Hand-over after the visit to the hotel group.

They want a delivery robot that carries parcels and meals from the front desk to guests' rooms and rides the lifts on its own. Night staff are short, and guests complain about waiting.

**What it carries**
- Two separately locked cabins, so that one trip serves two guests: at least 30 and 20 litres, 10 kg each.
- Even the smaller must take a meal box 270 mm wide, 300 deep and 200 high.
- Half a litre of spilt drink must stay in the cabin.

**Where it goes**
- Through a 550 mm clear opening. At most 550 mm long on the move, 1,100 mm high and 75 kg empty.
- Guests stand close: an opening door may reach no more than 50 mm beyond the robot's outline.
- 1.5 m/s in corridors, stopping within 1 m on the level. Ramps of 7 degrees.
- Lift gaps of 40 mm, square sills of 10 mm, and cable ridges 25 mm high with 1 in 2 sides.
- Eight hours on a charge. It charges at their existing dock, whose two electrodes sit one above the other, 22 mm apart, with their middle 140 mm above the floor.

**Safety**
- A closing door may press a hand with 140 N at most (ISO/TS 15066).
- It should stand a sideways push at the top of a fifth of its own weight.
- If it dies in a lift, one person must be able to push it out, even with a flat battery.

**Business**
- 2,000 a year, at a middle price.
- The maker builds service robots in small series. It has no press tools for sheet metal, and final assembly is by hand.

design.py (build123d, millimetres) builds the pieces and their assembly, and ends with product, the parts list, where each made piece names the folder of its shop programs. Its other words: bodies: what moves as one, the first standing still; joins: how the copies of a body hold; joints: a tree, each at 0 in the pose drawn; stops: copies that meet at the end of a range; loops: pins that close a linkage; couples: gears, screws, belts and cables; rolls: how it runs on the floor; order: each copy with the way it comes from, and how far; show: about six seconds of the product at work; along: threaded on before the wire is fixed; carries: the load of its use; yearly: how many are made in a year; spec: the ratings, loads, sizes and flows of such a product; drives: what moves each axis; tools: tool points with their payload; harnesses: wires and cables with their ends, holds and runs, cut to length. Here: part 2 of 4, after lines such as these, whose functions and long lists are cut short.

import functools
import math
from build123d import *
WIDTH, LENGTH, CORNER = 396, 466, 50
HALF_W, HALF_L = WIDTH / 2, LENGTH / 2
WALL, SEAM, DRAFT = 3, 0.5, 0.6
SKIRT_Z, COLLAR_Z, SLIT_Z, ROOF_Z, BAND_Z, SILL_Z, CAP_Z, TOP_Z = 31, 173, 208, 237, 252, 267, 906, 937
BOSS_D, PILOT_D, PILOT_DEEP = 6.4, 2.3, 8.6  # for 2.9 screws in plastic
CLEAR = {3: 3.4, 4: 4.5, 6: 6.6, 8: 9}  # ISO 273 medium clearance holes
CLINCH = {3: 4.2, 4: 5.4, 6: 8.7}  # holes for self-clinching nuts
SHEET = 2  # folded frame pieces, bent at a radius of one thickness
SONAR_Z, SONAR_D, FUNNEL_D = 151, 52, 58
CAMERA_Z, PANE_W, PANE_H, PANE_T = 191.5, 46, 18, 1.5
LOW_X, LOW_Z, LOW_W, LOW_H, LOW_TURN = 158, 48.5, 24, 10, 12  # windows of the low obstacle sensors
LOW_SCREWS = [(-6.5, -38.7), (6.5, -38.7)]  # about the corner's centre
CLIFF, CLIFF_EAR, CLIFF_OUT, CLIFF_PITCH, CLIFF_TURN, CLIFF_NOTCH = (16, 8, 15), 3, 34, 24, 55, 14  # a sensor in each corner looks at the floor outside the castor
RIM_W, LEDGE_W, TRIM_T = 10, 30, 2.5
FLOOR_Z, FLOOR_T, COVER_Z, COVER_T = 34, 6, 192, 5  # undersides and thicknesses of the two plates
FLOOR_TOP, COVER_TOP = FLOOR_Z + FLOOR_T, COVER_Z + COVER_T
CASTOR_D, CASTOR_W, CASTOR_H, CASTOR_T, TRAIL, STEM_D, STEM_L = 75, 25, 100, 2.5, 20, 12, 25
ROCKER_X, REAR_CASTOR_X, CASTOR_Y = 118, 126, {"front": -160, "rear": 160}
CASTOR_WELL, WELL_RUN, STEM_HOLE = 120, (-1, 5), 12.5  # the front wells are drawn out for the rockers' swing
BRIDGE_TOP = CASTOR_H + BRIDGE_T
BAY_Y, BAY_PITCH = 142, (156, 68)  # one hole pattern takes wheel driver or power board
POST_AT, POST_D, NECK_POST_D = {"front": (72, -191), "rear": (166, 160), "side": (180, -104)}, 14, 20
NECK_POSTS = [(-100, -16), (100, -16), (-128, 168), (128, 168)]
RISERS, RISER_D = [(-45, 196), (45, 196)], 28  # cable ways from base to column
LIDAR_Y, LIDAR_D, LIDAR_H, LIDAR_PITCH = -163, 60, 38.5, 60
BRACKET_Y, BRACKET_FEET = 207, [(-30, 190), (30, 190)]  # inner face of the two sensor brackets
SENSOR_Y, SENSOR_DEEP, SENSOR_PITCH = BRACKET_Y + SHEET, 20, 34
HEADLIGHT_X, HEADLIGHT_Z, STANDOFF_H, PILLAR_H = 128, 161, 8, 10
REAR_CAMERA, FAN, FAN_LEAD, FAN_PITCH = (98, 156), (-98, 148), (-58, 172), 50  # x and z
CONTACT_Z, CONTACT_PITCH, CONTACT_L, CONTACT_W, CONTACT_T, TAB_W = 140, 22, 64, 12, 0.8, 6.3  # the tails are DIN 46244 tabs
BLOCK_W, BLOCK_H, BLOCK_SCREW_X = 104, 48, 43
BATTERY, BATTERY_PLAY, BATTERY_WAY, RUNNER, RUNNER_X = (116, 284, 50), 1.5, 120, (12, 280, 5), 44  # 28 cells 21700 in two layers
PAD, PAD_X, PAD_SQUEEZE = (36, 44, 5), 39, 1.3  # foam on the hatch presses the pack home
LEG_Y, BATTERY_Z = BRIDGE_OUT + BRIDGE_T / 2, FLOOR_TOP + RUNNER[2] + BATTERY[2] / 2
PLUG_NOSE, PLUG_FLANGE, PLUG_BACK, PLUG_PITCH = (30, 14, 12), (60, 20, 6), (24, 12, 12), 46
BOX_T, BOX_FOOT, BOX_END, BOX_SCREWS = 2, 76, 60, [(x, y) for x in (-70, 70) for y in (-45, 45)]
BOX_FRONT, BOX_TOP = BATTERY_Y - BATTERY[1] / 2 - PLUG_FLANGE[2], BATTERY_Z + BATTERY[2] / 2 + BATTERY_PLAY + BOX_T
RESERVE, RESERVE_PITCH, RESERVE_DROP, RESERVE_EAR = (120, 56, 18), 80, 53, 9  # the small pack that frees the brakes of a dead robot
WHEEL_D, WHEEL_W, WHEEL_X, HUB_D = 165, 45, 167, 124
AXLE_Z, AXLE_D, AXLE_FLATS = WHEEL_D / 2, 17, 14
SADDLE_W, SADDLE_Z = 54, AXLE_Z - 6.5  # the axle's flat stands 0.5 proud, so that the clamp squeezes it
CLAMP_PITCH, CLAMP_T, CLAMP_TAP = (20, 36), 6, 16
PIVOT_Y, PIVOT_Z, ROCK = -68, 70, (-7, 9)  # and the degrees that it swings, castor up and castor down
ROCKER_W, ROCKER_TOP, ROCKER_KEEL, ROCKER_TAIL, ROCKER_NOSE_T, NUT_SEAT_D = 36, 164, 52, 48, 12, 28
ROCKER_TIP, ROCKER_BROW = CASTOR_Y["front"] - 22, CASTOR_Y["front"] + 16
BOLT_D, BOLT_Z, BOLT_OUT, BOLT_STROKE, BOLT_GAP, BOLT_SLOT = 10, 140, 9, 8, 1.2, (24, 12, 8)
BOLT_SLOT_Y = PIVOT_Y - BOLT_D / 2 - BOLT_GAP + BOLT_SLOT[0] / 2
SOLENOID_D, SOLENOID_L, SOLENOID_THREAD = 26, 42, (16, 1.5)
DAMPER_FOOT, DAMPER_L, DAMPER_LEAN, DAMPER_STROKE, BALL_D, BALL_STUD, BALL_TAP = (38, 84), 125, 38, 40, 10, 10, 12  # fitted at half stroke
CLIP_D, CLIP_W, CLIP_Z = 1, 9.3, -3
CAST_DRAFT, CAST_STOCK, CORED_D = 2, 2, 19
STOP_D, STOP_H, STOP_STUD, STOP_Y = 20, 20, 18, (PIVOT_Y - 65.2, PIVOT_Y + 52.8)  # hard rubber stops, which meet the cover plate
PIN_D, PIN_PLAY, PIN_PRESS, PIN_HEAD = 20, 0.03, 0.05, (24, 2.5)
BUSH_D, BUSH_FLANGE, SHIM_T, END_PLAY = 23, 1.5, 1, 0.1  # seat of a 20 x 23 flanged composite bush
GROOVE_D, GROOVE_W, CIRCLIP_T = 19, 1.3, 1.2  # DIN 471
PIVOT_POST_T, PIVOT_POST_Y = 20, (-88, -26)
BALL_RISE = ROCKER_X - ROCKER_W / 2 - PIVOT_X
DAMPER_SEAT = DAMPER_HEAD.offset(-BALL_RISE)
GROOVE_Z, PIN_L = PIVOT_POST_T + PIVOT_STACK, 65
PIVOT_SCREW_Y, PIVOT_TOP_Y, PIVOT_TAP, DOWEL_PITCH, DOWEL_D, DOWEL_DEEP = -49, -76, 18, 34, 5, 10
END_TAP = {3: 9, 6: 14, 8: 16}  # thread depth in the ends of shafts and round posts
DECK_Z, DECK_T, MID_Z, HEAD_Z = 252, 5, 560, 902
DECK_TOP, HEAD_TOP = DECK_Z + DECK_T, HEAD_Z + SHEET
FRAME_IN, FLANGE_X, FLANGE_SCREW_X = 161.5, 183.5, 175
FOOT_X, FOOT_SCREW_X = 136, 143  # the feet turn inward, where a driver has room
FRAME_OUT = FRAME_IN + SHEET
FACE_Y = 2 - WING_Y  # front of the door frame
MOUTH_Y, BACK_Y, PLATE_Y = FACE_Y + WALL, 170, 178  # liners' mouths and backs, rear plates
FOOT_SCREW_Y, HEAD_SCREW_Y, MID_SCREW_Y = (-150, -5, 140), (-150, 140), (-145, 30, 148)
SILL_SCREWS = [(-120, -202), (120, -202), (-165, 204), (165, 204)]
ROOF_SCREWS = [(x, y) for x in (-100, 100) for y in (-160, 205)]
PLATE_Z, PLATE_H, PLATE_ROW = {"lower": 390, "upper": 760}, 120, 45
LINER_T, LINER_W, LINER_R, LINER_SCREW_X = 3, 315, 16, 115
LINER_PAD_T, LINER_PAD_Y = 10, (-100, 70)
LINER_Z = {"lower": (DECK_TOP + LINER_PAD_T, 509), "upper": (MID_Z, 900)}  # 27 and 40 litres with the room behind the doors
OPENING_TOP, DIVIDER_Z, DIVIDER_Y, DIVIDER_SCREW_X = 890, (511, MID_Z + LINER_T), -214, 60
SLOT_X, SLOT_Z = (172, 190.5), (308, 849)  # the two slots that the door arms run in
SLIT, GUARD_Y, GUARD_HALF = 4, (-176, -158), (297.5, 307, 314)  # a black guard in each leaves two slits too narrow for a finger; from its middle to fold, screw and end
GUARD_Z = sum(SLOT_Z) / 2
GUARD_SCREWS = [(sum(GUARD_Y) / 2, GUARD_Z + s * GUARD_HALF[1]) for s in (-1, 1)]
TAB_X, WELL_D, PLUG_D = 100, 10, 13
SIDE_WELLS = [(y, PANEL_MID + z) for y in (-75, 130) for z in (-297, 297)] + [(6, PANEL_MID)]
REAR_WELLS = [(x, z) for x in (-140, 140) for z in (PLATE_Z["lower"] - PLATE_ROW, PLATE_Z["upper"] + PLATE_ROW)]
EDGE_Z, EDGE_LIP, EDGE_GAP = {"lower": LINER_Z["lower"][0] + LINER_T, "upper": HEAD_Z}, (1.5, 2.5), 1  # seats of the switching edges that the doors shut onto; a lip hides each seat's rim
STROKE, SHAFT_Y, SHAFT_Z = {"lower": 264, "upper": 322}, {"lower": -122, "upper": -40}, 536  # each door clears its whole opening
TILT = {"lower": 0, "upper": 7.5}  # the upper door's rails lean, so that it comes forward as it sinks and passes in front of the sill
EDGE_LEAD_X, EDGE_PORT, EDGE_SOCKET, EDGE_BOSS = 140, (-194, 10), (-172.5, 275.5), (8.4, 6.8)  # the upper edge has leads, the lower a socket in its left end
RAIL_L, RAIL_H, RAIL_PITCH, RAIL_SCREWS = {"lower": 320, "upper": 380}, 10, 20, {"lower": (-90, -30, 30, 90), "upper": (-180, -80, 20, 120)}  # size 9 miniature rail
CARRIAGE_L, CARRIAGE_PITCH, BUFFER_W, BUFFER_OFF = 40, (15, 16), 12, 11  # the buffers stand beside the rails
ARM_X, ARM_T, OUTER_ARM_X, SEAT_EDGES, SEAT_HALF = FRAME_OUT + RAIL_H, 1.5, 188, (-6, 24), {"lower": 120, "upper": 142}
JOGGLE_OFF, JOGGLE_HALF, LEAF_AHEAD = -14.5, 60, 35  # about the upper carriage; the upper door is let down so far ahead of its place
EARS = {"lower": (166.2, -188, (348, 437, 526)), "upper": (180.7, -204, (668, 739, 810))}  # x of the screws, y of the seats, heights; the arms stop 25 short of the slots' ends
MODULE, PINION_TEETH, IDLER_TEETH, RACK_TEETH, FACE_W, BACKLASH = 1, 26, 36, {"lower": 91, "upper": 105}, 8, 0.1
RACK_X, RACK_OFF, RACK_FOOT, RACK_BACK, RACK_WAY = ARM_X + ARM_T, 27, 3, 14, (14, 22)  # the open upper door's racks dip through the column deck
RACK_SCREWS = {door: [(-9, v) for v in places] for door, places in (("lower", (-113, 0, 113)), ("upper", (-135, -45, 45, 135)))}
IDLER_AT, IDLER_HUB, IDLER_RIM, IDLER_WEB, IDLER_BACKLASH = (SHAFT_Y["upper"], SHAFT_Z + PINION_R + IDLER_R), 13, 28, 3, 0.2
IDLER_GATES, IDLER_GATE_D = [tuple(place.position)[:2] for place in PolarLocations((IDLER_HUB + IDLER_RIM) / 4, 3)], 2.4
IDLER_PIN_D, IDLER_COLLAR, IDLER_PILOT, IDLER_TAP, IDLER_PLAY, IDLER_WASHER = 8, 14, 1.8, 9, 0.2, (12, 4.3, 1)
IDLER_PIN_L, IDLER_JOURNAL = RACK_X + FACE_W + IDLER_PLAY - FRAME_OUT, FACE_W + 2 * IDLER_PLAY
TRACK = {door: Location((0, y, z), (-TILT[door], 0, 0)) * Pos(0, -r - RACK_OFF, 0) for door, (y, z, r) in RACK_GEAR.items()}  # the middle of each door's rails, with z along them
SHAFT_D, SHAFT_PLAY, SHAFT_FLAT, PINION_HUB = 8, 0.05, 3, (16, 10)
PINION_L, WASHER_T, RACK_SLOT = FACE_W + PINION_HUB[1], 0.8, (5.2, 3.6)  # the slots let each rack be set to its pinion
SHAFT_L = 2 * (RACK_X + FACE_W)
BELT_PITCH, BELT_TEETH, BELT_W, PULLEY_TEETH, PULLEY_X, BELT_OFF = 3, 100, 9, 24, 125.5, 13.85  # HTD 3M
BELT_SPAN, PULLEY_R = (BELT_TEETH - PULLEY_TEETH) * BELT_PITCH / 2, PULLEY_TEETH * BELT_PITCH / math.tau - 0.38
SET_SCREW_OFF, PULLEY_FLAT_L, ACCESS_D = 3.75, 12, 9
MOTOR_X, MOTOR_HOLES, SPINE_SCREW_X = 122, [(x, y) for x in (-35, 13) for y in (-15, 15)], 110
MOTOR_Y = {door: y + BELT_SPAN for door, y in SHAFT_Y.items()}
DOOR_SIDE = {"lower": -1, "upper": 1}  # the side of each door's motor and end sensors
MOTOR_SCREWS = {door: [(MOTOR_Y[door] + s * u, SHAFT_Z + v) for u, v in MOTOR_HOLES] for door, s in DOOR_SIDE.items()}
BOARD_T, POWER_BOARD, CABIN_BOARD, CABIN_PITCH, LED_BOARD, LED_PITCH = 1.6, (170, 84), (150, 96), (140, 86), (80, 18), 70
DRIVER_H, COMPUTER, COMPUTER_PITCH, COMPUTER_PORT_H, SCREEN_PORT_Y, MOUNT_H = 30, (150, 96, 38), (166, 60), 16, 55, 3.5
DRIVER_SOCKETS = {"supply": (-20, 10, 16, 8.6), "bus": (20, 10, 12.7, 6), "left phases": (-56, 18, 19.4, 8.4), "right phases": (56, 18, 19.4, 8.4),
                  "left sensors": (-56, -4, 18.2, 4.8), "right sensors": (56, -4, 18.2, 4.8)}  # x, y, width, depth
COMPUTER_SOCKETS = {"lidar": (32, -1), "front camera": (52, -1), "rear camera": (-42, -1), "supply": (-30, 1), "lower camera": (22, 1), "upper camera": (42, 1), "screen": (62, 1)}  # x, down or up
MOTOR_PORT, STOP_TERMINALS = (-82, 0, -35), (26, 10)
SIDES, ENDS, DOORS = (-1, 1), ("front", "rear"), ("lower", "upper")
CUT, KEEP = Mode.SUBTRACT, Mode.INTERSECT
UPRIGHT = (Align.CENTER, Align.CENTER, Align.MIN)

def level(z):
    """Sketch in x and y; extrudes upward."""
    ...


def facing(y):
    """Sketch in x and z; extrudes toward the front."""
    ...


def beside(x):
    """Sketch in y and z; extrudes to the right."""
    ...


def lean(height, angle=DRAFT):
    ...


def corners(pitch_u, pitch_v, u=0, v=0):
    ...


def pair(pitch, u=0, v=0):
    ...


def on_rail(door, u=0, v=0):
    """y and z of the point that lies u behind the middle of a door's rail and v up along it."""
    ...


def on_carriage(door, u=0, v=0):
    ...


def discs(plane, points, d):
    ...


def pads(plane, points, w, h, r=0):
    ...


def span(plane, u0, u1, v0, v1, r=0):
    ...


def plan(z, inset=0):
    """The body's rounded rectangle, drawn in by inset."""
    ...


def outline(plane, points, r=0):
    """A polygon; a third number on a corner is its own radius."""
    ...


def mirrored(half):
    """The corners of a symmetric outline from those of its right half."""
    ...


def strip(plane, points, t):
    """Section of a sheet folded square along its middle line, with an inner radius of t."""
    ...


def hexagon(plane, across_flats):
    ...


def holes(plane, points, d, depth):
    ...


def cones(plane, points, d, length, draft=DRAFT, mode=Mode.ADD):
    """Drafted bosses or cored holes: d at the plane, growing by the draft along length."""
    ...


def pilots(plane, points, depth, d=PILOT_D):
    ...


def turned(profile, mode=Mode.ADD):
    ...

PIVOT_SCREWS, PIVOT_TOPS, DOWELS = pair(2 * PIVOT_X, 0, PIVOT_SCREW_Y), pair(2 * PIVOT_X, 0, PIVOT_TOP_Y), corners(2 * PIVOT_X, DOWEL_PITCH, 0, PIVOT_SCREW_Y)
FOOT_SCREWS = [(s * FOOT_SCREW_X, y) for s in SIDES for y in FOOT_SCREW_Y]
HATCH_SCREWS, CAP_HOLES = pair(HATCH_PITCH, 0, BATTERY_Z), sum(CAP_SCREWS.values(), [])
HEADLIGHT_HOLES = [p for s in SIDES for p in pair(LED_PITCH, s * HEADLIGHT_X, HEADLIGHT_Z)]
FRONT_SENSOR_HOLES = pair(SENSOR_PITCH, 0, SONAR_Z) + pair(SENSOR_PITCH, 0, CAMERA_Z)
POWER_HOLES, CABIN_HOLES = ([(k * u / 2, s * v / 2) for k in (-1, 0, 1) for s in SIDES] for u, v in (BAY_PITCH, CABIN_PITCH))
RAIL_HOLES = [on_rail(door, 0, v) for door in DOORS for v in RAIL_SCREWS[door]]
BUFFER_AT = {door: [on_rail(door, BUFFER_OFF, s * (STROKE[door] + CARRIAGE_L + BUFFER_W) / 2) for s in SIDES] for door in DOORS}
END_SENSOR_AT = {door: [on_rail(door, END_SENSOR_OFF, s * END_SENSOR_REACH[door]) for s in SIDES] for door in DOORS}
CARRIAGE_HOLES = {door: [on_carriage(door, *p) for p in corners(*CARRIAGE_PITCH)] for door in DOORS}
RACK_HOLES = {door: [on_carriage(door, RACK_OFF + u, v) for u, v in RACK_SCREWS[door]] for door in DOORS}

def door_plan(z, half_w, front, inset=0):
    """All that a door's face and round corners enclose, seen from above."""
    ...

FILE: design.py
def tapped_bar(d, length, thread):
    """A bar with a blind thread in each end."""
    core, deep = thread - {6: 1, 8: 1.2}[thread], END_TAP[thread]
    end = [(0, deep + 3 + 0.3 * core), (core / 2, deep + 3), (core / 2, deep), (thread / 2, deep), (thread / 2, 0), (d / 2 - 0.5, 0), (d / 2, 0.5)]
    with BuildPart() as bar:
        turned(end + [(r, length - z) for r, z in end[::-1]])
    return bar.part


def make_chassis_post():
    return tapped_bar(POST_D, COVER_Z - BRIDGE_TOP, 6)


def make_neck_post():
    return tapped_bar(NECK_POST_D, DECK_Z - COVER_TOP, 8)


def make_side_post():
    return tapped_bar(POST_D, COVER_Z - FLOOR_TOP, 6)


def lead_ins(part, d, size):
    chamfer(part.edges().filter_by(GeomType.CIRCLE).filter_by(lambda e: e.is_closed and abs(2 * e.radius - d) < 0.01), size)


def pivot_post_edge():
    """The top is cut off aslant, as the seat of the damper's ball stud."""
    (front, rear), (_, y, z) = PIVOT_POST_Y, DAMPER_SEAT.origin
    return [(rear, FLOOR_TOP), (front, FLOOR_TOP), (front, COVER_Z), (y - lean(COVER_Z - z, DAMPER_LEAN), COVER_Z), (rear, z - lean(rear - y, 90 - DAMPER_LEAN))]


def make_pivot_post():
    dowels = [(0, y) for _, y in DOWELS[:2]]
    with BuildPart() as post:
        extrude(outline(beside(0), pivot_post_edge()), PIVOT_POST_T / 2, both=True)
        extrude(discs(beside(0), [(PIVOT_Y, PIVOT_Z)], PIN_D), PIVOT_POST_T, both=True, mode=CUT)
        lead_ins(post, PIN_D, 0.5)
        extrude(discs(beside(0), [(PIVOT_Y, BOLT_Z)], SOLENOID_THREAD[0]), PIVOT_POST_T, both=True, mode=CUT)
        for y, z, way in ((PIVOT_SCREW_Y, FLOOR_TOP, 1), (PIVOT_TOP_Y, COVER_Z, -1)):
            holes(level(z), [(0, y)], 8, way * PIVOT_TAP)
            holes(level(z), [(0, y)], 6.8, way * (PIVOT_TAP + 3))
        holes(DAMPER_SEAT, [(0, 0)], 6, -BALL_TAP)
        holes(DAMPER_SEAT, [(0, 0)], 5, -BALL_TAP - 3)
        holes(level(FLOOR_TOP), dowels, DOWEL_D - 0.02, DOWEL_DEEP + 1.5)
        holes(level(FLOOR_TOP), dowels, DOWEL_D - 0.2, DOWEL_DEEP + 2.5)
    return post.part


def make_pivot_pin():
    """Pressed into its post up to the head, which is undercut; the rocker runs on the rest."""
    (head, high), seat, run, groove = PIN_HEAD, (PIN_D + PIN_PRESS) / 2, (PIN_D - PIN_PLAY) / 2, GROOVE_D / 2
    with BuildPart() as pin:
        turned([(0, -high), (head / 2, -high), (head / 2, 0), (groove, 0), (groove, GROOVE_W), (seat, GROOVE_W), (seat, PIVOT_POST_T - 1), (run, PIVOT_POST_T - 1), (run, GROOVE_Z), (groove, GROOVE_Z),
                (groove, GROOVE_Z + GROOVE_W), (run, GROOVE_Z + GROOVE_W), (run, PIN_L - 0.8), (run - 0.8, PIN_L), (0, PIN_L)])
    return pin.part


def rocker_casting():
    """As it leaves the die, which parts in its middle: a nose for the castor, a keel for the pivot, a saddle for the axle, a tail for the damper, and a bow over them for stops and bolt."""
    middle, half, floor, roof = beside(0), ROCKER_W / 2 + CAST_STOCK, CASTOR_H + 13, ROCKER_TOP - 10
    sole, nose, top, saddle = CASTOR_H - CAST_STOCK, CASTOR_H + ROCKER_NOSE_T + CAST_STOCK, ROCKER_TOP + CAST_STOCK, SADDLE_Z - CAST_STOCK
    edge = [(ROCKER_TIP, sole), (ROCKER_BROW + 4, sole), (ROCKER_BROW + 12, CASTOR_H + 1), (PIVOT_Y - 48, CASTOR_H + 1, 10), (PIVOT_Y - 11, ROCKER_KEEL, 16), (PIVOT_Y + 12, ROCKER_KEEL, 16),
            (PIVOT_Y + 24, SADDLE_Z + 1, 5), (-SADDLE_W / 2 - 9, SADDLE_Z + 1), (-SADDLE_W / 2 - 1, saddle), (ROCKER_TAIL, saddle), (ROCKER_TAIL, 93, 8), (29, 102, 10), (0, top),
            (ROCKER_BROW, top), (ROCKER_BROW, nose), (ROCKER_TIP, nose)]
    window = [(ROCKER_BROW + 18, floor), (PIVOT_Y - 40, floor, 10), (PIVOT_Y - 22, PIVOT_Z + 20, 10), (PIVOT_Y + 22, PIVOT_Z + 20, 10), (-32, CASTOR_H, 10), (19, CASTOR_H), (-5, roof),
              (BOLT_SLOT_Y + 19, roof), (BOLT_SLOT_Y + 19, BOLT_Z - 13, 10), (BOLT_SLOT_Y - 21, BOLT_Z - 13, 10), (BOLT_SLOT_Y - 21, roof), (ROCKER_BROW + 18, roof)]
    with BuildPart() as casting:
        extrude(outline(middle, edge, 3), half, taper=CAST_DRAFT)
        extrude(outline(middle.offset(half), window, 4), -half, taper=CAST_DRAFT, mode=CUT)
        cones(middle, [(PIVOT_Y, PIVOT_Z)], CORED_D, half, CAST_DRAFT, CUT)
        mirror(about=middle)
    return casting.part


def make_rocker():
    stem = [(0, CASTOR_Y["front"])]
    with BuildPart() as rocker:
        add(rocker_casting())
        extrude(span(beside(0), -LENGTH, LENGTH, 0, ROCKER_TOP), ROCKER_W / 2, both=True, mode=KEEP)
        extrude(span(beside(0), -LENGTH, ROCKER_BROW + 12, 0, CASTOR_H), ROCKER_W, both=True, mode=CUT)
        extrude(span(beside(0), -SADDLE_W / 2 - 9, LENGTH, 0, SADDLE_Z), ROCKER_W, both=True, mode=CUT)
        for s in SIDES:  # both sides alike, so that one rocker serves left and right
            side = beside(s * ROCKER_W / 2)
            extrude(pads(side, [(BOLT_SLOT_Y, BOLT_Z)], *BOLT_SLOT[:2], BOLT_SLOT[1]), -s * BOLT_SLOT[2], mode=CUT)
            holes(side, [DAMPER_FOOT], 6, -s * BALL_TAP)
            holes(side, [DAMPER_FOOT], 5, -s * (BALL_TAP + 3))
        extrude(discs(beside(0), [(PIVOT_Y, PIVOT_Z)], BUSH_D), ROCKER_W, both=True, mode=CUT)
        lead_ins(rocker, BUSH_D, 1)
        extrude(pads(beside(0), [(0, AXLE_Z)], AXLE_D + 0.1, AXLE_FLATS), ROCKER_W, both=True, mode=CUT)
        holes(level(SADDLE_Z), corners(*CLAMP_PITCH), 6, CLAMP_TAP)
        holes(level(SADDLE_Z), corners(*CLAMP_PITCH), 5, CLAMP_TAP + 3)
        holes(level(CASTOR_H), stem, STEM_HOLE, ROCKER_NOSE_T)
        holes(level(CASTOR_H + ROCKER_NOSE_T), stem, NUT_SEAT_D, 2 * CAST_STOCK)
        holes(level(ROCKER_TOP), [(0, y) for y in STOP_Y], 6, -STOP_STUD)
    return rocker.part


def make_axle_clamp():
    with BuildPart() as clamp:
        extrude(pads(level(0), [(0, 0)], ROCKER_W, SADDLE_W - 2, 4), CLAMP_T)
        holes(level(0), corners(*CLAMP_PITCH), CLEAR[6], CLAMP_T)
    return clamp.part


def ring(outer, bore, height):
    with BuildPart() as part:
        Cylinder(outer / 2, height, align=UPRIGHT)
        Hole(bore / 2)
    return part.part


def make_battery_box():
    """A tunnel that guides the pack; its end wall carries the plug."""
    side, foot, top, end = BATTERY[0] / 2 + BATTERY_PLAY + BOX_T / 2, FLOOR_TOP + BOX_T / 2, BOX_TOP - BOX_T / 2, BOX_FRONT - BOX_T / 2
    with BuildPart() as box:
        extrude(strip(facing(BOX_END), mirrored([(BOX_FOOT, foot), (side, foot), (side, top)]), BOX_T), BOX_END - BOX_FRONT - 8)
        extrude(strip(beside(0), [(BOX_END, top), (end, top), (end, BATTERY_Z - 16)], BOX_T), side - 8, both=True)
        extrude(pads(facing(BOX_FRONT), [(0, BATTERY_Z)], PLUG_BACK[0] + 3, PLUG_BACK[1] + 3, 3), BOX_T, mode=CUT)
        holes(facing(BOX_FRONT), pair(PLUG_PITCH, 0, BATTERY_Z), CLEAR[3], BOX_T)
        holes(level(FLOOR_TOP), BOX_SCREWS, CLEAR[4] + 0.5, BOX_T)
    return box.part


def make_battery_runner():
    with BuildPart() as runner:
        extrude(pads(level(0), [(0, 0)], *RUNNER[:2], 4), RUNNER[2])
    return runner.part


def make_battery_pad():
    with BuildPart() as pad:
        extrude(pads(level(0), [(0, 0)], *PAD[:2], 5), PAD[2])
    return pad.part


def sensor_bracket(end, half):
    """An angle on a bridge; half is the right half of its upright's outline, above the foot."""
    y, z = end * (BRACKET_Y + SHEET / 2), BRIDGE_TOP + SHEET / 2
    with BuildPart() as bracket:
        extrude(strip(beside(0), [(end * 183, z), (y, z), (y, SLIT_Z)], SHEET), HALF_W, both=True)
        extrude(outline(facing(0), mirrored([(50, CASTOR_H, 0)] + half), 4), HALF_L, both=True, mode=KEEP)
        holes(level(BRIDGE_TOP), [(x, end * v) for x, v in BRACKET_FEET], CLEAR[4], SHEET)
    return bracket.part


def make_front_bracket():
    face = facing(-BRACKET_Y)
    with BuildPart() as bracket:
        add(sensor_bracket(-1, [(50, 122), (171, 122), (171, 178), (28, 178), (28, 200)]))
        holes(face, FRONT_SENSOR_HOLES, CLEAR[3], SHEET)
        holes(face, HEADLIGHT_HOLES, CLINCH[3], SHEET)
        extrude(pads(face, pair(2 * HEADLIGHT_X, 0, HEADLIGHT_Z) + [(0, SONAR_Z), (0, CAMERA_Z - 5)], 20, 14, 3), SHEET, mode=CUT)  # plugs and leads pass here
    return bracket.part


def make_rear_bracket():
    face = facing(SENSOR_Y)
    with BuildPart() as bracket:
        add(sensor_bracket(1, [(50, 114), (134, 114), (134, 182)]))
        holes(face, pair(SENSOR_PITCH, *REAR_CAMERA) + pair(2 * BLOCK_SCREW_X, 0, CONTACT_Z), CLEAR[3], SHEET)
        holes(face, corners(FAN_PITCH, FAN_PITCH, *FAN), CLINCH[4], SHEET)
        holes(face, [FAN], 56, SHEET)
        holes(face, [FAN_LEAD], 11, SHEET)
        extrude(pads(face, [(REAR_CAMERA[0], REAR_CAMERA[1] - 5)], 20, 14, 3), SHEET, mode=CUT)
        extrude(pads(face, [(0, CONTACT_Z)], CONTACT_L + 10, 38, 3), SHEET, mode=CUT)
    return bracket.part


def make_contact_block():
    deep, bosses = HALF_L - SENSOR_Y + 2, pair(2 * BLOCK_SCREW_X)
    with BuildPart() as block:
        extrude(pads(level(0), [(0, 0)], BLOCK_W, BLOCK_H, 6), deep, taper=1)
        extrude(pads(level(0), [(0, 0)], BLOCK_W - 2 * TRIM_T, BLOCK_H - 2 * TRIM_T, 6 - TRIM_T), deep - WALL, taper=1, mode=CUT)
        cones(level(0), bosses, BOSS_D, deep - 1)
        pilots(level(0), bosses, deep - WALL)
        extrude(pads(level(deep), corners(CONTACT_L, CONTACT_PITCH), CONTACT_T + 0.2, TAB_W + 0.2), -WALL, mode=CUT)
    return block.part


def make_charging_contact():
    half = CONTACT_L / 2
    with BuildPart() as contact:
        extrude(strip(facing(0), [(-half, -28), (-half, CONTACT_T / 2), (half, CONTACT_T / 2), (half, -28)], CONTACT_T), TAB_W / 2, both=True)
        extrude(pads(level(0), [(0, 0)], CONTACT_L - 6, CONTACT_W, 2), CONTACT_T)
    return contact.part


# ---- Column frame
def make_column_deck():
    face, (y, z) = level(DECK_Z), on_rail("upper", RACK_OFF + (MODULE - RACK_BACK) / 2)
    with BuildPart() as deck:
        extrude(plan(DECK_Z, 4), DECK_T)
        holes(face, NECK_POSTS, CLEAR[8], DECK_T)
        holes(face, RISERS, RISER_D, DECK_T)
        holes(face, SILL_SCREWS + ROOF_SCREWS, CLEAR[3] + 0.4, DECK_T)
        holes(face, FOOT_SCREWS, 4, DECK_T)
        extrude(pads(face, pair(2 * RACK_X + FACE_W, 0, y - lean(z - DECK_TOP, TILT["upper"])), *RACK_WAY, 2), DECK_T, mode=CUT)
    return deck.part

def side_frame(door):
    """As on the right, with the holes for the end sensors and the motor of that door."""
    mid, face, low, high = FRAME_IN + SHEET / 2, beside(FRAME_IN), DECK_TOP + SHEET / 2, HEAD_Z - SHEET / 2
    notch = [on_carriage("upper", u, s * SEAT_HALF["upper"])[0] - LEAF_AHEAD + 4 * s for s, u in zip(SIDES, SEAT_EDGES)]
    with BuildPart() as frame:
        extrude(strip(facing(BACK_Y - 2), [(FOOT_X, low), (mid, low), (mid, high), (FLANGE_X, high)], SHEET), BACK_Y - 4 - MOUTH_Y)
        extrude(strip(level(DECK_TOP + 50), [(mid, BACK_Y - 10), (mid, PLATE_Y - SHEET / 2), (FLANGE_X, PLATE_Y - SHEET / 2)], SHEET), HEAD_Z - DECK_TOP - 100)
        for z0, z1 in ((320, 490), (620, 780)):  # windows
            extrude(span(face, -25, 120, z0, z1, 15), SHEET, mode=CUT)
        extrude(span(level(HEAD_Z), ARM_X - 3, WIDTH, *notch, 2), -SHEET, mode=CUT)  # the upper door's arm is let down through here
        holes(face, RAIL_HOLES + sum(BUFFER_AT.values(), []) + END_SENSOR_AT[door], CLINCH[3], SHEET)
        holes(face, MOTOR_SCREWS[door], ACCESS_D, SHEET)  # a driver passes here to tighten the belt
        holes(face, [(y, SHAFT_Z) for y in SHAFT_Y.values()], 10, SHEET)  # reamed for the bushes
        holes(face, [IDLER_AT], IDLER_PIN_D, SHEET)  # reamed in the same jig
        holes(face, [(y, SHAFT_Z) for y in MID_SCREW_Y], CLEAR[4], SHEET)
        holes(face, SIDE_WELLS + GUARD_SCREWS, CLINCH[4], SHEET)
        holes(level(DECK_TOP), [(FOOT_SCREW_X, y) for y in FOOT_SCREW_Y], CLEAR[4] + 0.5, SHEET)
        holes(level(HEAD_Z), [(FLANGE_SCREW_X, y) for y in HEAD_SCREW_Y], CLINCH[4], -SHEET)
        holes(facing(PLATE_Y), [(FLANGE_SCREW_X, z + s * PLATE_ROW) for z in PLATE_Z.values() for s in SIDES], CLINCH[4], SHEET)
    return frame.part


def make_right_side_frame():
    return side_frame("upper")


def make_left_side_frame():
    with BuildPart() as frame:
        add(side_frame("lower"))
        mirror(about=Plane.YZ, mode=Mode.REPLACE)
    return frame.part


def make_mid_deck():
    top, foot, side, front, rear = MID_Z - SHEET / 2, SHAFT_Z - 18, FRAME_IN - SHEET / 2, MOUTH_Y + SHEET / 2, BACK_Y - SHEET / 2
    with BuildPart() as deck:
        extrude(strip(beside(0), [(front, foot), (front, top), (rear, top), (rear, foot)], SHEET), FRAME_IN - 8, both=True)
        extrude(strip(facing(BACK_Y - 8), [(-side, foot - 6), (-side, top), (side, top), (side, foot - 6)], SHEET), BACK_Y - MOUTH_Y - 16)
        extrude(pads(beside(0), [(y, SHAFT_Z - 16) for y in SHAFT_Y.values()], 29, 61, 14.5), HALF_W, both=True, mode=CUT)  # the pulleys pass these notches
        holes(beside(-HALF_W), [(y, SHAFT_Z) for y in MID_SCREW_Y], CLINCH[4], WIDTH)
        for door, s in DOOR_SIDE.items():
            holes(beside(0), MOTOR_SCREWS[door][1::2], ACCESS_D, s * HALF_W)
            extrude(pads(beside(0), [(y, z - 10) for y, z in MOTOR_SCREWS[door][::2]], 14, 30, 2), s * HALF_W, mode=CUT)
        holes(facing(BACK_Y), pair(2 * SPINE_SCREW_X, 0, SHAFT_Z - 8) + pair(2 * SPINE_SCREW_X, 0, SHAFT_Z + 8), CLEAR[4], LENGTH)
        holes(facing(MOUTH_Y), pair(2 * DIVIDER_SCREW_X, 0, SHAFT_Z), CLINCH[4], -SHEET)
        holes(facing(BACK_Y), [(0, SHAFT_Z)], 20, SHEET)
    return deck.part


def make_motor_bracket():
    """As on the right; turned over, it carries the other door's motor on the left."""
    x, front, rear, face = MOTOR_X + SHEET / 2, MOUTH_Y + 1.5 * SHEET, BACK_Y - 1.5 * SHEET, beside(MOTOR_X)
    with BuildPart() as bracket:
        extrude(strip(level(0), [(x - 21, front), (x, front), (x, rear), (x - 21, rear)], SHEET), 20, both=True)
        holes(facing(BACK_Y), [(SPINE_SCREW_X, -8), (SPINE_SCREW_X, 8)], CLINCH[4], LENGTH)
        holes(face, [(y, 0) for y in SHAFT_Y.values()], SHAFT_D + 3, SHEET)
        for door in DOORS:  # slots, to tighten the belt
            extrude(pads(face, [(MOTOR_Y[door], 0)], 17, 14, 7), SHEET, mode=CUT)
            extrude(pads(face, [(MOTOR_Y[door] + DOOR_SIDE[door] * u, v) for u, v in MOTOR_HOLES], 7.5, CLEAR[4], 3), SHEET, mode=CUT)
    return bracket.part


def make_rear_plate():
    face = level(0)
    with BuildPart() as plate:
        extrude(pads(face, [(0, 0)], 2 * FLANGE_X, PLATE_H, 5), SHEET)
        holes(face, corners(2 * FLANGE_SCREW_X, 2 * PLATE_ROW), CLEAR[4] + 0.5, SHEET)
        holes(face, pair(2 * LINER_SCREW_X), CLEAR[3] + 0.4, SHEET)
        holes(face, corners(-2 * REAR_WELLS[0][0], 2 * PLATE_ROW) + corners(*COMPUTER_PITCH) + pair(RESERVE_PITCH, 0, -RESERVE_DROP), CLINCH[4], SHEET)
        holes(face, CABIN_HOLES, CLINCH[3], SHEET)
        holes(face, [(0, sum(LINER_Z[cabin]) / 2 - PLATE_Z[cabin]) for cabin in DOORS], 10, SHEET)  # clear of the liners' sprues
    return plate.part


def make_liner_pad():
    with BuildPart() as pad:
        extrude(pads(level(0), [(0, 0)], LINER_W - 50, 40, 5), LINER_PAD_T)
    return pad.part


def make_head_deck():
    face = level(HEAD_Z)
    with BuildPart() as deck:
        extrude(plan(HEAD_Z, 12.5), SHEET)
        extrude(door_plan(HEAD_Z, HALF_W, HALF_L, EDGE_LIP[0] + SEAM), SHEET, (0, 0, 1))  # the seat of the switching edge
        extrude(span(face, -134, 134, BACK_Y - 8, LENGTH, 10), SHEET, mode=CUT)  # buttons and leads hang here
        holes(face, CAP_HOLES + [(s * FLANGE_SCREW_X, y) for s in SIDES for y in HEAD_SCREW_Y], CLEAR[4] + 0.5, SHEET)
        holes(face, [(EDGE_LEAD_X, EDGE_PORT[0])], EDGE_PORT[1], SHEET)
        extrude(pads(face, pair(2 * TAB_X, 0, FACE_Y + WALL / 2), 23, WALL + 0.6, 0.8), SHEET, mode=CUT)  # for the door frame's tabs
    return deck.part


# ---- Door drives
def door_arm(door):
    """The right arm of that door: ears for the door's bosses, a blade through the slot, a seat for carriage and rack."""
    (ear_x, ear_y, ear_z), (fore, aft), half = EARS[door], SEAT_EDGES, SEAT_HALF[door]
    inner, outer, front = ARM_X + ARM_T / 2, OUTER_ARM_X + ARM_T / 2, ear_y + ARM_T / 2
    low, high, point = ear_z[0] - 14, ear_z[-1] + 14, functools.partial(on_carriage, door)
    seat = [(*point(fore, -half), 3), point(RACK_OFF, -half), point(RACK_OFF, half)]
    with BuildPart() as arm:
        if door == "lower":
            rail = point()[0]
            extrude(strip(level(0), [(ear_x - 4, front), (inner, front), (inner, rail + aft)], ARM_T), TOP_Z)
            edge = [(rail + fore, low, 4), *seat, (*point(0, half), 2), (rail, high, 2)]
        else:  # the ears stand upright, and the joggle leans with the rail
            ahead, waist = JOGGLE_OFF - 14, MOUTH_Y + lean(STROKE[door], TILT[door])
            extrude(strip(level(0), [(ear_x - 4, front), (outer, front), (outer, MOUTH_Y)], ARM_T), TOP_Z)
            extrude(outline(beside(OUTER_ARM_X), [(FACE_Y, 0), point(ahead, -half), point(ahead, half), (FACE_Y, TOP_Z)]), ARM_T)
            extrude(strip(Plane(TRACK[door]), [(outer, ahead), (outer, JOGGLE_OFF), (inner, JOGGLE_OFF), (inner, aft)], ARM_T), RAIL_L[door])
            below, above = ([(waist, z, 8), (*point(ahead, s * JOGGLE_HALF), 8), (*point(fore, s * JOGGLE_HALF), 4)] for s, z in zip(SIDES, (low, high)))
            edge = [*below, *seat, (*point(fore, half), 3), *above[::-1]]
        extrude(outline(beside(0), [(-HALF_L, low), *edge, (-HALF_L, high)]), WIDTH, mode=KEEP)
        holes(facing(ear_y), [(ear_x, v) for v in ear_z], CLEAR[3] + 0.4, -ARM_T)
        holes(beside(ARM_X), CARRIAGE_HOLES[door], CLEAR[3], ARM_T)
        holes(beside(ARM_X), RACK_HOLES[door], CLINCH[3], ARM_T)
    return arm.part


def left_arm(door):
    with BuildPart() as arm:
        add(door_arm(door))
        mirror(about=Plane.YZ, mode=Mode.REPLACE)
    return arm.part


def make_lower_right_arm():
    return door_arm("lower")


def make_lower_left_arm():
    return left_arm("lower")


def make_upper_right_arm():
    return door_arm("upper")


def make_upper_left_arm():
    return left_arm("upper")


def make_slot_guard():
    """As on the right, between the blades of the two arms; turned over, it is the left one."""
    (fold, screw_z, end), web, foot, front = GUARD_HALF, SLOT_X[1] - SLIT - ARM_T / 2, FRAME_OUT + ARM_T / 2, FACE_Y + ARM_T / 2
    with BuildPart() as guard:
        extrude(strip(facing(GUARD_Y[1]), [(foot, -end), (foot, -fold), (web, -fold), (web, fold), (foot, fold), (foot, end)], ARM_T), GUARD_Y[1] - GUARD_Y[0])
        extrude(strip(level(0), [(SLOT_X[0] + SLIT, front), (web, front), (web, GUARD_Y[1])], ARM_T), SLOT_Z[1] - GUARD_Z - SEAM, both=True)
        holes(beside(FRAME_OUT), [(sum(GUARD_Y) / 2, s * screw_z) for s in SIDES], CLEAR[4] + 0.5, ARM_T)
    return guard.part


def door_rack(door):
    """Along y, pitch line on x = 0, teeth toward +x."""
    pitch, root, count = math.pi * MODULE, -1.25 * MODULE, RACK_TEETH[door]
    length = count * pitch
    half = lambda x: pitch / 4 - BACKLASH / 2 - lean(x, 20)
    teeth = [(x, (k - count // 2) * pitch + s * half(x)) for k in range(count) for x, s in ((root, -1), (MODULE, -1), (MODULE, 1), (root, 1))]
    with BuildPart() as rack:
        extrude(outline(level(0), [(-RACK_BACK, -length / 2), (root, -length / 2), *teeth, (root, length / 2), (-RACK_BACK, length / 2)]), FACE_W)
        extrude(outline(facing(0), [(-RACK_BACK - 1, RACK_FOOT), (-4.1, RACK_FOOT, 0.8), (-4, FACE_W), (-RACK_BACK - 1, FACE_W)]), length, both=True, mode=CUT)
        extrude(pads(level(0), RACK_SCREWS[door], *RACK_SLOT, 2), RACK_FOOT, mode=CUT)
    return rack.part


def make_rack():
    return door_rack("lower")


def make_upper_rack():
    return door_rack("upper")


def spur_gear(teeth, backlash):
    """Involute teeth, one of them on +x."""
    pitch_r = MODULE * teeth / 2
    base, root, tip = pitch_r * math.cos(math.radians(20)), pitch_r - 1.25 * MODULE, pitch_r + MODULE
    involute = lambda r: math.sqrt((r / base) ** 2 - 1) - math.acos(base / r)
    half = lambda r: (math.pi * MODULE / 2 - backlash) / (2 * pitch_r) + involute(pitch_r) - involute(max(r, base))
    flank = lambda r, s: (r * math.cos(half(r)), s * r * math.sin(half(r)))
    with BuildSketch() as tooth:
        with BuildLine():
            for s in SIDES:
                Spline([flank(base + (tip - base) * (k / 4) ** 1.5, s) for k in range(5)])
            ThreePointArc(flank(tip, -1), (tip, 0), flank(tip, 1))
            Polyline(flank(base, -1), flank(root - 1, -1), flank(root - 1, 1), flank(base, 1))
        make_face()
    with BuildSketch() as gear:
        Circle(root)
        with PolarLocations(0, teeth):
            add(tooth.sketch)
    return gear.sketch


def make_idler():
    """Rim, web and hub of even walls; it runs greased on its pin."""
    bore, hub, rim, deep = (IDLER_PIN_D + IDLER_PLAY) / 2, IDLER_HUB / 2, IDLER_RIM / 2, (FACE_W - IDLER_WEB) / 2
    half = [(bore, 0), (hub, 0), (hub + lean(deep, 2), deep, 1), (rim - lean(deep, 2), deep, 1), (rim, 0), (rim + 1, 0)]
    with BuildPart() as idler:
        extrude(spur_gear(IDLER_TEETH, IDLER_BACKLASH), FACE_W)
        holes(level(0), [(0, 0)], IDLER_RIM + 2, FACE_W)
        turned(half + [(p[0], FACE_W - p[1], *p[2:]) for p in half[::-1]])
        cones(level(0), IDLER_GATES, IDLER_GATE_D, deep, 3)  # the gates' stubs
    return idler.part


def make_idler_pin():
    """Its collar lies on z = 0; the pilot sets it in the side frame, and a screw in each end holds frame and idler."""
    r, collar, tip, shoulder, foot, core = (IDLER_PIN_D - SHAFT_PLAY) / 2, IDLER_COLLAR / 2, IDLER_PIN_L, IDLER_PIN_L - IDLER_JOURNAL, -IDLER_PILOT, 3.3 / 2
    with BuildPart() as pin:
        turned([(core, foot), (r - 0.5, foot), (r, foot + 0.5), (r, 0), (collar, 0), (collar, shoulder), (r, shoulder), (r, tip - 0.5), (r - 0.5, tip), (core, tip)])
        holes(level(foot), [(0, 0)], 4, IDLER_TAP)
        holes(level(tip), [(0, 0)], 4, -IDLER_TAP)
    return pin.part


def make_pinion():
    with BuildPart() as pinion:
        extrude(spur_gear(PINION_TEETH, BACKLASH), FACE_W)
        Cylinder(PINION_HUB[0] / 2, PINION_L, align=UPRIGHT)
        with BuildSketch():  # the bore's flat drives it, and keeps both pinions of a shaft in step
            Circle(SHAFT_D / 2)
            split(bisect_by=beside(SHAFT_FLAT), keep=Keep.BOTTOM)
        extrude(amount=PINION_L, mode=CUT)
    return pinion.part


def make_cross_shaft():
    with BuildPart() as shaft:
        Cylinder((SHAFT_D - SHAFT_PLAY) / 2, SHAFT_L)
        chamfer(shaft.edges().filter_by(GeomType.CIRCLE), 0.5)
        for z, length in ((SHAFT_L / 2, 2 * PINION_L), (PULLEY_X + SET_SCREW_OFF, PULLEY_FLAT_L)):  # the journals between the flats stay round
            extrude(pads(beside(SHAFT_FLAT - SHAFT_PLAY / 2), [(0, s * z) for s in SIDES], SHAFT_D, length), SHAFT_D, mode=CUT)
        for s in SIDES:
            holes(level(s * SHAFT_L / 2), [(0, 0)], 3, -s * END_TAP[3])
            holes(level(s * SHAFT_L / 2), [(0, 0)], 2.5, -s * (END_TAP[3] + 3))
    return shaft.part


# ---- Circuit boards, bare
def bare_board(size, screws):
    with BuildPart() as board:
        extrude(pads(level(0), [(0, 0)], *size, 3), BOARD_T)
        holes(level(0), screws, 3.2, BOARD_T)
    return board.part


def make_power_board():
    return bare_board(POWER_BOARD, POWER_HOLES)


def make_cabin_board():
    return bare_board(CABIN_BOARD, CABIN_HOLES)


def make_led_board():
    return bare_board(LED_BOARD, pair(LED_PITCH))


# ---- Bought: hub motor. Its axis is z, outward; the origin is the middle of the tyre.
def make_hub_axle():
    shoulder = ROCKER_X + ROCKER_W / 2 - WHEEL_X
    end = shoulder - ROCKER_W
    with BuildPart() as axle:
        turned([(5, end), (AXLE_D / 2 - 0.5, end), (AXLE_D / 2, end + 0.5), (AXLE_D / 2, 19), (0, 19), (0, 0), (5, 0)])
        extrude(pads(level(shoulder), [(0, s * (AXLE_FLATS / 2 + 5)) for s in SIDES], AXLE_D, 10), end - shoulder, mode=CUT)
    return axle.part


def make_hub_stator():
    with BuildPart() as stator:
        turned([(AXLE_D / 2, -7), (14, -7), (14, 5), (40, 5), (40, -13), (53, -13), (53, 13), (40, 13), (40, 8), (AXLE_D / 2, 8)])
        with PolarLocations(50, 27):
            Box(12, 2.5, 26, mode=CUT)
    return stator.part


def make_hub_brake():
    """Magnet with its springs and armature, and the counter plate, drawn released."""
    with BuildPart() as brake:
        turned([(15, 5), (39.9, 5), (39.9, -16.5), (24, -16.5), (24, -14.2), (37.5, -14.2), (37.5, -10.8), (24, -10.8), (24, -8), (15, -8)])
    return brake.part


def make_hub_brake_disc():
    with BuildPart() as disc:
        turned([(21, -14), (37, -14), (37, -11), (21, -11)])
    return disc.part


def make_hub_rotor():
    with BuildPart() as rotor:
        turned([(57, -17), (HUB_D / 2, -17), (HUB_D / 2, 20, 1), (30, 20), (26, 22, 2), (0, 22), (0, 20), (14, 20), (14, 19), (17.5, 19), (17.5, 9), (21, 9), (21, 17), (57, 17)])
        with PolarLocations(55.6, 30):  # magnets
            Box(3.8, 9.5, 26)
    return rotor.part


def make_hub_cover():
    with BuildPart() as cover:
        turned([(HUB_D / 2, -17), (HUB_D / 2, -20, 1), (30, -20), (26, -22, 2), (9.5, -22), (9.5, -19), (17.5, -19), (17.5, -9), (21, -9), (21, -17)])
        with Locations((0, 0, -20)), PolarLocations(56, 6):  # screw heads
            Cylinder(3, 3)
    return cover.part


def make_hub_bearing():
    return ring(35, AXLE_D + 0.06, 10)  # 6003-2RS


def make_tyre():
    r, w = WHEEL_D / 2, WHEEL_W / 2
    with BuildPart() as tyre:
        turned([(HUB_D / 2, -w), (r, -w, 9), (r, w, 9), (HUB_D / 2, w)])
        for z in (-7, 7):
            turned([(r - 2, z - 1), (r + 1, z - 1), (r + 1, z + 1), (r - 2, z + 1)], CUT)
        with Locations((0, 0, -18), (0, 0, 18)), PolarLocations(r, 24):
            Box(5, 2.5, 12, mode=CUT)
    return tyre.part


# ---- Bought: castor. The head's top is z = 0, and the wheel trails at +y.
CASTOR_AXLE = (TRAIL, CASTOR_D / 2 - CASTOR_H)


def make_castor_head():
    r = STEM_D / 2
    with BuildPart() as head:
        extrude(hexagon(level(0), 32), -3.5)  # a spanner holds it here
        turned([(0, STEM_L), (r - 1, STEM_L), (r, STEM_L - 1), (r, -3.5), (19, -3.5), (22, -6.9), (5, -6.9), (5, -14.1), (7.5, -14.1), (5, -16.5), (0, -16.5)])  # stem, upper race and king pin
    return head.part


def make_castor_fork():
    with BuildPart() as fork:
        extrude(strip(facing(0), [(-17.25, -CASTOR_H), (-17.25, -12.75), (17.25, -12.75), (17.25, -CASTOR_H)], CASTOR_T), CASTOR_D, both=True)
        extrude(outline(beside(0), [(-23, 0), (23, 0), (TRAIL + 13, CASTOR_AXLE[1] - 11, 9), (TRAIL - 6, CASTOR_AXLE[1] - 11, 9), (-23, -22, 5)]), CASTOR_D, both=True, mode=KEEP)
        turned([(0, -11.5), (23, -11.5), (22, -7), (0, -7)])  # lower race
        holes(level(0), [(0, 0)], 10.2, -20)
        extrude(discs(beside(0), [CASTOR_AXLE], 8), 20, both=True)
        for s in SIDES:  # the axle bolt's head and nut
            extrude(hexagon(Plane((s * 18.5, *CASTOR_AXLE), z_dir=(s, 0, 0)), 13), 5)
    return fork.part


def make_castor_wheel():
    r, w = CASTOR_D / 2, CASTOR_W / 2
    half = [(4.1, 15.8), (9, 15.8), (9, 5), (25, 5), (27, w), (r, w, 5)]
    with BuildPart() as wheel:
        turned(half + [(p[0], -p[1], *p[2:]) for p in half[::-1]])
    return wheel.part


# ---- Bought: pivots, guides and door drives
def make_pivot_bush():
    bore, r = PIN_D / 2 + 0.01, BUSH_D / 2 + 0.02
    with BuildPart() as bush:
        turned([(bore, -10), (r - 0.2, -10), (r, -9.4), (r, 0), (15, 0), (15, BUSH_FLANGE), (bore, BUSH_FLANGE, 1.3)])
    return bush.part


def make_circlip():
    r = GROOVE_D / 2
    with BuildPart() as clip:
        extrude(discs(level(0), [(0, 0.5)], GROOVE_D + 4.2), CIRCLIP_T)
        extrude(span(level(0), -5.8, 5.8, -r - 3.4, 0, 1.5), CIRCLIP_T)  # lugs
        holes(level(0), [(0, 0)], GROOVE_D, CIRCLIP_T)
        extrude(span(level(0), -1.8, 1.8, -GROOVE_D, 0), CIRCLIP_T, mode=CUT)
        holes(level(0), pair(7.6, 0, -r - 1.4), 2, CIRCLIP_T)
    return clip.part


def make_rocker_stop():
    with BuildPart() as rubber:
        turned([(0, 1.5), (STOP_D / 2 - 1, 1.5), (STOP_D / 2 - 1, 0), (STOP_D / 2, 0), (8.4, STOP_H, 1.2), (0, STOP_H)])
    return rubber.part


def make_rocker_stop_stud():
    with BuildPart() as stud:
        turned([(0, 1.5), (STOP_D / 2 - 1, 1.5), (STOP_D / 2 - 1, 0), (3, 0), (3, 0.6 - STOP_STUD), (2.4, -STOP_STUD), (0, -STOP_STUD)])
    return stud.part


def make_lock_solenoid():
    """Its shoulder lies on z = 0; the threaded nose guides the bolt."""
    r, nose, guide = SOLENOID_D / 2, SOLENOID_THREAD[0] / 2, BOLT_D / 2 + 0.03
    with BuildPart() as solenoid:
        turned([(0, -SOLENOID_L), (r, -SOLENOID_L, 1), (r, 0), (nose, 0), (nose, PIVOT_POST_T - 1), (nose - 1, PIVOT_POST_T), (guide, PIVOT_POST_T), (guide, -4),
                (6.6, -4), (6.6, -20 - BOLT_STROKE), (0, -20 - BOLT_STROKE)])
        extrude(pads(level(0), pair(32), 8, SOLENOID_D), -8, mode=CUT)  # flats for a 24 spanner
    return solenoid.part


def make_lock_bolt():
    """With its armature, as the solenoid's own spring holds it out."""
    r, tip = BOLT_D / 2, PIVOT_POST_T + BOLT_OUT
    with BuildPart() as bolt:
        turned([(0, -20), (6.5, -20), (6.5, -4), (r, -4), (r, tip - 0.6), (r - 0.6, tip), (0, tip)])
    return bolt.part


def make_ball_stud():
    """DIN 71803, with its washer; the origin is the ball's middle."""
    with BuildPart() as stud:
        Sphere(BALL_D / 2)
        turned([(0, 0), (2.5, 0), (2.5, 1.6 - BALL_RISE), (6, 1.6 - BALL_RISE), (6, -BALL_RISE), (3, -BALL_RISE), (3, 0.6 - BALL_RISE - BALL_STUD), (2.4, -BALL_RISE - BALL_STUD), (0, -BALL_RISE - BALL_STUD)])
        extrude(hexagon(level(-BALL_RISE), 8), 6)
    return stud.part


def ball_socket():
    """DIN 71805, open toward -z, its shank along x."""
    with BuildPart() as cup:
        Sphere(7.4)
        extrude(discs(beside(0), [(0, 0)], 7.6), 16)
        split(bisect_by=level(-4))
        Sphere(BALL_D / 2 + 0.03, mode=CUT)
        holes(level(0), [(0, 0)], BALL_D + 0.04, -BALL_D)
        extrude(discs(beside(0), pair(CLIP_W, 0, CLIP_Z), CLIP_D), BALL_D, both=True, mode=CUT)
    return cup.part


def make_socket_clip():
    """It is pushed through the socket under the ball"""
    r = CLIP_W / 2
    with BuildPart() as clip:
        with BuildLine(level(CLIP_Z)) as way:
            for s in SIDES:
                Line((6, s * r), (-6, s * r))
            ThreePointArc((-6, r), (-6 - r, 0), (-6, -r))
        sweep(discs(beside(6), [(r, CLIP_Z)], CLIP_D), way.wire())
    return clip.part


def make_damper_tube():
    with BuildPart() as tube:
        add(ball_socket())
        revolve(outline(level(0), [(16, 0), (16, 7.5, 3), (86, 7.5, 1.5), (86, 3.05), (35 + DAMPER_STROKE, 3.05), (35 + DAMPER_STROKE, 6.25), (30, 6.25), (30, 0)]), Axis.X)
    return tube.part


def make_damper_rod():
    end = DAMPER_L - 30 - DAMPER_STROKE / 2
    with BuildPart() as rod:
        add(ball_socket())
        revolve(outline(level(0), [(16, 0), (16, 3), (end - 5, 3), (end - 5, 6.2), (end, 6.2), (end, 0)]), Axis.X)
    return rod.part


def rail_section(play):
    return outline(facing(0), mirrored([(4.5 + play, 0), (4.5 + play, 3.6 + play), (3.7 + play, 4.4), (4.5 + play, 5.2 - play), (4.5 + play, 6.5 + play)]))


def door_rail(length):
    points = [(0, y) for y in range((RAIL_PITCH - length) // 2, length // 2, RAIL_PITCH)]
    with BuildPart() as rail:
        extrude(rail_section(0), length / 2, both=True)
        holes(level(0), points, 3.5, RAIL_H)
        holes(level(3), points, 6, RAIL_H)
    return rail.part


def make_door_carriage():
    with BuildPart() as carriage:
        extrude(pads(level(2), [(0, 0)], 20, CARRIAGE_L, 1), RAIL_H - 2)
        extrude(rail_section(0.04), CARRIAGE_L, both=True, mode=CUT)
        holes(level(RAIL_H), corners(*CARRIAGE_PITCH), 3, -3)
    return carriage.part


def make_door_buffer():
    with BuildPart() as buffer:
        extrude(pads(level(0), [(0, 0)], BUFFER_W, BUFFER_W, 1), 7)
        holes(level(0), [(0, 0)], 3.2, 4)
        holes(level(4), [(0, 0)], 6.4, 3)
    return buffer.part


def make_shaft_bush():
    with BuildPart() as bush:
        turned([(SHAFT_D / 2 + 0.01, -4.5), (4.7, -4.5), (5.03, -4), (5.03, 0), (7.5, 0), (7.5, 1), (SHAFT_D / 2 + 0.01, 1)])
    return bush.part


def make_door_motor():
    with BuildPart() as motor:
        extrude(span(level(0), -40, 18, -20, 20, 3), -33)
        extrude(discs(beside(-40), [(0, -16.5)], 31.5), -52)
        extrude(discs(beside(-92), [(0, -16.5)], 12.6), -2.4)
        extrude(pads(level(MOTOR_PORT[2]), [MOTOR_PORT[:2]], 16, 7), 6)  # socket of the encoder board
        extrude(pads(level(MOTOR_PORT[2]), [MOTOR_PORT[:2]], 14.2, 4.8), 5, mode=CUT)
        Cylinder(6.5, 1, align=UPRIGHT)
        holes(level(1), [(0, 0)], SHAFT_D + 0.1, -31)
        holes(level(0), MOTOR_HOLES, 4, -7)
    return motor.part


def make_door_motor_shaft():
    with BuildPart() as shaft:
        turned([(0, -29.9), (SHAFT_D / 2, -29.9), (SHAFT_D / 2, 14.6), (SHAFT_D / 2 - 0.4, 15), (0, 15)])
        extrude(span(beside(SHAFT_FLAT - SHAFT_PLAY / 2), -5, 5, 3, 16), 5, mode=CUT)
    return shaft.part


def make_pulley():
    with BuildPart() as pulley:
        turned([(SHAFT_D / 2, 0), (8, 0), (8, 7.5), (13, 7.5), (13, 8.7), (PULLEY_R, 8.7), (PULLEY_R, 19), (13, 19), (13, 20.2), (SHAFT_D / 2, 20.2)])
        with Locations((0, 0, BELT_OFF)), PolarLocations(PULLEY_R - 0.3, PULLEY_TEETH):
            Cylinder(1, 10.3, mode=CUT)
        holes(beside(0), [(0, 3.75)], 4, 10)
    return pulley.part


def make_belt():
    r = PULLEY_R - 0.3
    straight = [(BELT_PITCH * k, s * r) for k in range(1, round(BELT_SPAN / BELT_PITCH)) for s in SIDES]
    turns = [math.tau * k / PULLEY_TEETH for k in range(PULLEY_TEETH // 2 + 1)]
    wrapped = [(x + s * r * math.sin(a), r * math.cos(a)) for x, s in ((0, -1), (BELT_SPAN, 1)) for a in turns]
    with BuildPart() as belt:
        with BuildSketch():
            with Locations((BELT_SPAN / 2, 0)):
                SlotCenterToCenter(BELT_SPAN, 2 * PULLEY_R + 2.4)
                SlotCenterToCenter(BELT_SPAN, 2 * PULLEY_R, mode=CUT)
            with Locations(*straight, *wrapped):
                Circle(0.85)
        extrude(amount=BELT_W / 2, both=True)
    return belt.part


def make_end_sensor():
    with BuildPart() as sensor:
        extrude(span(level(0), -19, 5, -4, 4, 1), 7.5)
        extrude(span(level(4), -4, 5, -4, 4), 4, mode=CUT)
        holes(level(0), [(0, 0)], 3.2, 4)
    return sensor.part


# ---- Bought: supply, computers and sensors
def make_battery():
    front, rear = facing(-BATTERY[1] / 2), facing(BATTERY[1] / 2)
    with BuildPart() as battery:
        Box(*BATTERY)
        fillet(battery.edges(), 3)
        extrude(pads(front, [(0, 0)], PLUG_NOSE[0] + 0.2, PLUG_NOSE[1] + 0.2, 3), -PLUG_NOSE[2] - 0.5, mode=CUT)
        extrude(span(rear, -20, 20, -18, 4, 3), 16, mode=CUT)  # two fingers hook in here
        extrude(span(rear.offset(3), -20, 20, -18, 18, 3), 13, mode=CUT)
    return battery.part


def make_battery_plug():
    """The back of its flange lies on z = 0; the nose floats in it"""
    with BuildPart() as plug:
        extrude(pads(level(0), [(0, 0)], *PLUG_NOSE[:2], 3), PLUG_FLANGE[2] + PLUG_NOSE[2])
        chamfer(plug.edges().group_by(Axis.Z)[-1], 2)
        extrude(pads(level(0), [(0, 0)], *PLUG_FLANGE[:2], 3), PLUG_FLANGE[2])
        extrude(pads(level(0), [(0, 0)], *PLUG_BACK[:2], 2), -PLUG_BACK[2])
        holes(level(0), pair(PLUG_PITCH), 3, PLUG_FLANGE[2])
    return plug.part


def make_reserve_battery():
    """It hangs from two ears."""
    with BuildPart() as battery:
        extrude(pads(level(0), [(0, -RESERVE_EAR - RESERVE[1] / 2)], *RESERVE[:2], 4), RESERVE[2])
        extrude(pads(level(0), pair(RESERVE_PITCH, 0, -RESERVE_EAR / 2), 16, 2 * RESERVE_EAR, 4), 2)
        holes(level(0), pair(RESERVE_PITCH), CLEAR[4], 2)
    return battery.part

def make_wheel_driver():
    with BuildPart() as driver:
        extrude(pads(level(0), [(0, 0)], BAY_PITCH[0] + 12, BAY_PITCH[1] + 12, 4), 2)
        extrude(pads(level(0), [(0, 0)], BAY_PITCH[0] - 14, BAY_PITCH[1] + 12, 2), DRIVER_H)
        extrude(pads(level(DRIVER_H), [(8 * k, -30) for k in range(-8, 9)], 4, 24), -6, mode=CUT)  # cooling fins
        holes(level(0), corners(*BAY_PITCH), CLEAR[3], 2)
        for x, y, w, h in DRIVER_SOCKETS.values():
            extrude(pads(level(DRIVER_H), [(x, y)], w, h), -2, mode=CUT)
    return driver.part


def make_computer():
    w, h, t = COMPUTER
    with BuildPart() as computer:
        extrude(pads(level(0), [(0, 0)], COMPUTER_PITCH[0] + 14, COMPUTER_PITCH[1] + 16, 4), 2)
        extrude(pads(level(0), [(0, 0)], w, h, 4), t)
        extrude(pads(level(t), [(9 * k, 0) for k in range(-7, 8)], 5, h), -7, mode=CUT)  # cooling fins
        for x, way in COMPUTER_SOCKETS.values():
            extrude(pads(facing(way * h / 2), [(x, COMPUTER_PORT_H)], 13, 7), way * 12, mode=CUT)
        holes(level(0), corners(*COMPUTER_PITCH), CLEAR[4], 2)
    return computer.part


def make_lidar():
    r = LIDAR_D / 2
    with BuildPart() as lidar:
        extrude(pads(level(0), [(0, 0)], LIDAR_PITCH + 10, LIDAR_PITCH + 10, 5), 4)
        turned([(0, 0), (r, 0), (r, 16), (r - 2, 17), (r - 3, LIDAR_H, 3), (0, LIDAR_H)])
        extrude(span(level(0), -6, 6, 0, LIDAR_PITCH / 2 + 5), 7.5)  # cable outlet
        holes(level(0), corners(LIDAR_PITCH, LIDAR_PITCH), CLEAR[3], 4)
    return lidar.part


def make_sonar():
    r, h = SONAR_D / 2, SENSOR_DEEP + 0.4
    with BuildPart() as sonar:
        turned([(0, 0), (r, 0), (r + 1, h), (r - 5, h), (r - 6, h - 1.5), (r - 9, h - 1.5), (r - 10, h - 3), (0, h - 3)])
        holes(level(0), pair(SENSOR_PITCH), 3, 6)
        extrude(pads(level(0), [(0, 0)], 10.2, 4.8), 5, mode=CUT)
    return sonar.part


def make_sonar_grille():
    with BuildPart() as grille:
        turned([(0, 0), (SONAR_D / 2 - 10, 0), (SONAR_D / 2 - 11, 2.5), (0, 2.5)])
        for r, count in ((4, 6), (8, 12), (12, 18)):
            with Locations((0, 0, 2.5)), PolarLocations(r, count):
                Cylinder(1.1, 2, mode=CUT)
    return grille.part


def make_depth_camera():
    with BuildPart() as camera:
        extrude(pads(level(0), [(0, 0)], 44, 17, 3), SENSOR_DEEP)
        holes(level(SENSOR_DEEP), [(-13, 0), (0, 0), (13, 0)], 8, -1)
        holes(level(0), pair(SENSOR_PITCH), 3, 6)
    return camera.part


def make_low_sensor():
    """About the centre of the base's corner."""
    with BuildPart() as sensor:
        extrude(span(level(0), -11, 11, -42.8, -35, 2), 15)
        holes(facing(-42.3), pair(12, 0, LOW_Z - FLOOR_TOP), 6, 1)
        holes(level(0), LOW_SCREWS, 3, 6)
    return sensor.part


def make_cliff_sensor():
    with BuildPart() as sensor:
        extrude(pads(level(0), [(0, 0)], CLIFF_PITCH + 6, CLIFF[1], 2), CLIFF_EAR)
        extrude(pads(level(0), [(0, 0)], *CLIFF[:2], 1), CLIFF[2])
        holes(level(0), pair(6.5), 5, 1)
        holes(level(0), pair(CLIFF_PITCH), CLEAR[3], CLIFF_EAR)
    return sensor.part


def make_cabin_camera():
    with BuildPart() as camera:
        extrude(pads(level(0), [(0, 0)], SENSOR_PITCH + 10, 24, 3), 2)
        extrude(pads(level(0), [(0, 0)], 22, 24, 2), 12)
        turned([(0, 0), (7, 0), (7, -10, 1), (4, -10), (4, -9.5), (0, -9.5)])
        holes(level(0), pair(SENSOR_PITCH), CLEAR[3], 2)
    return camera.part
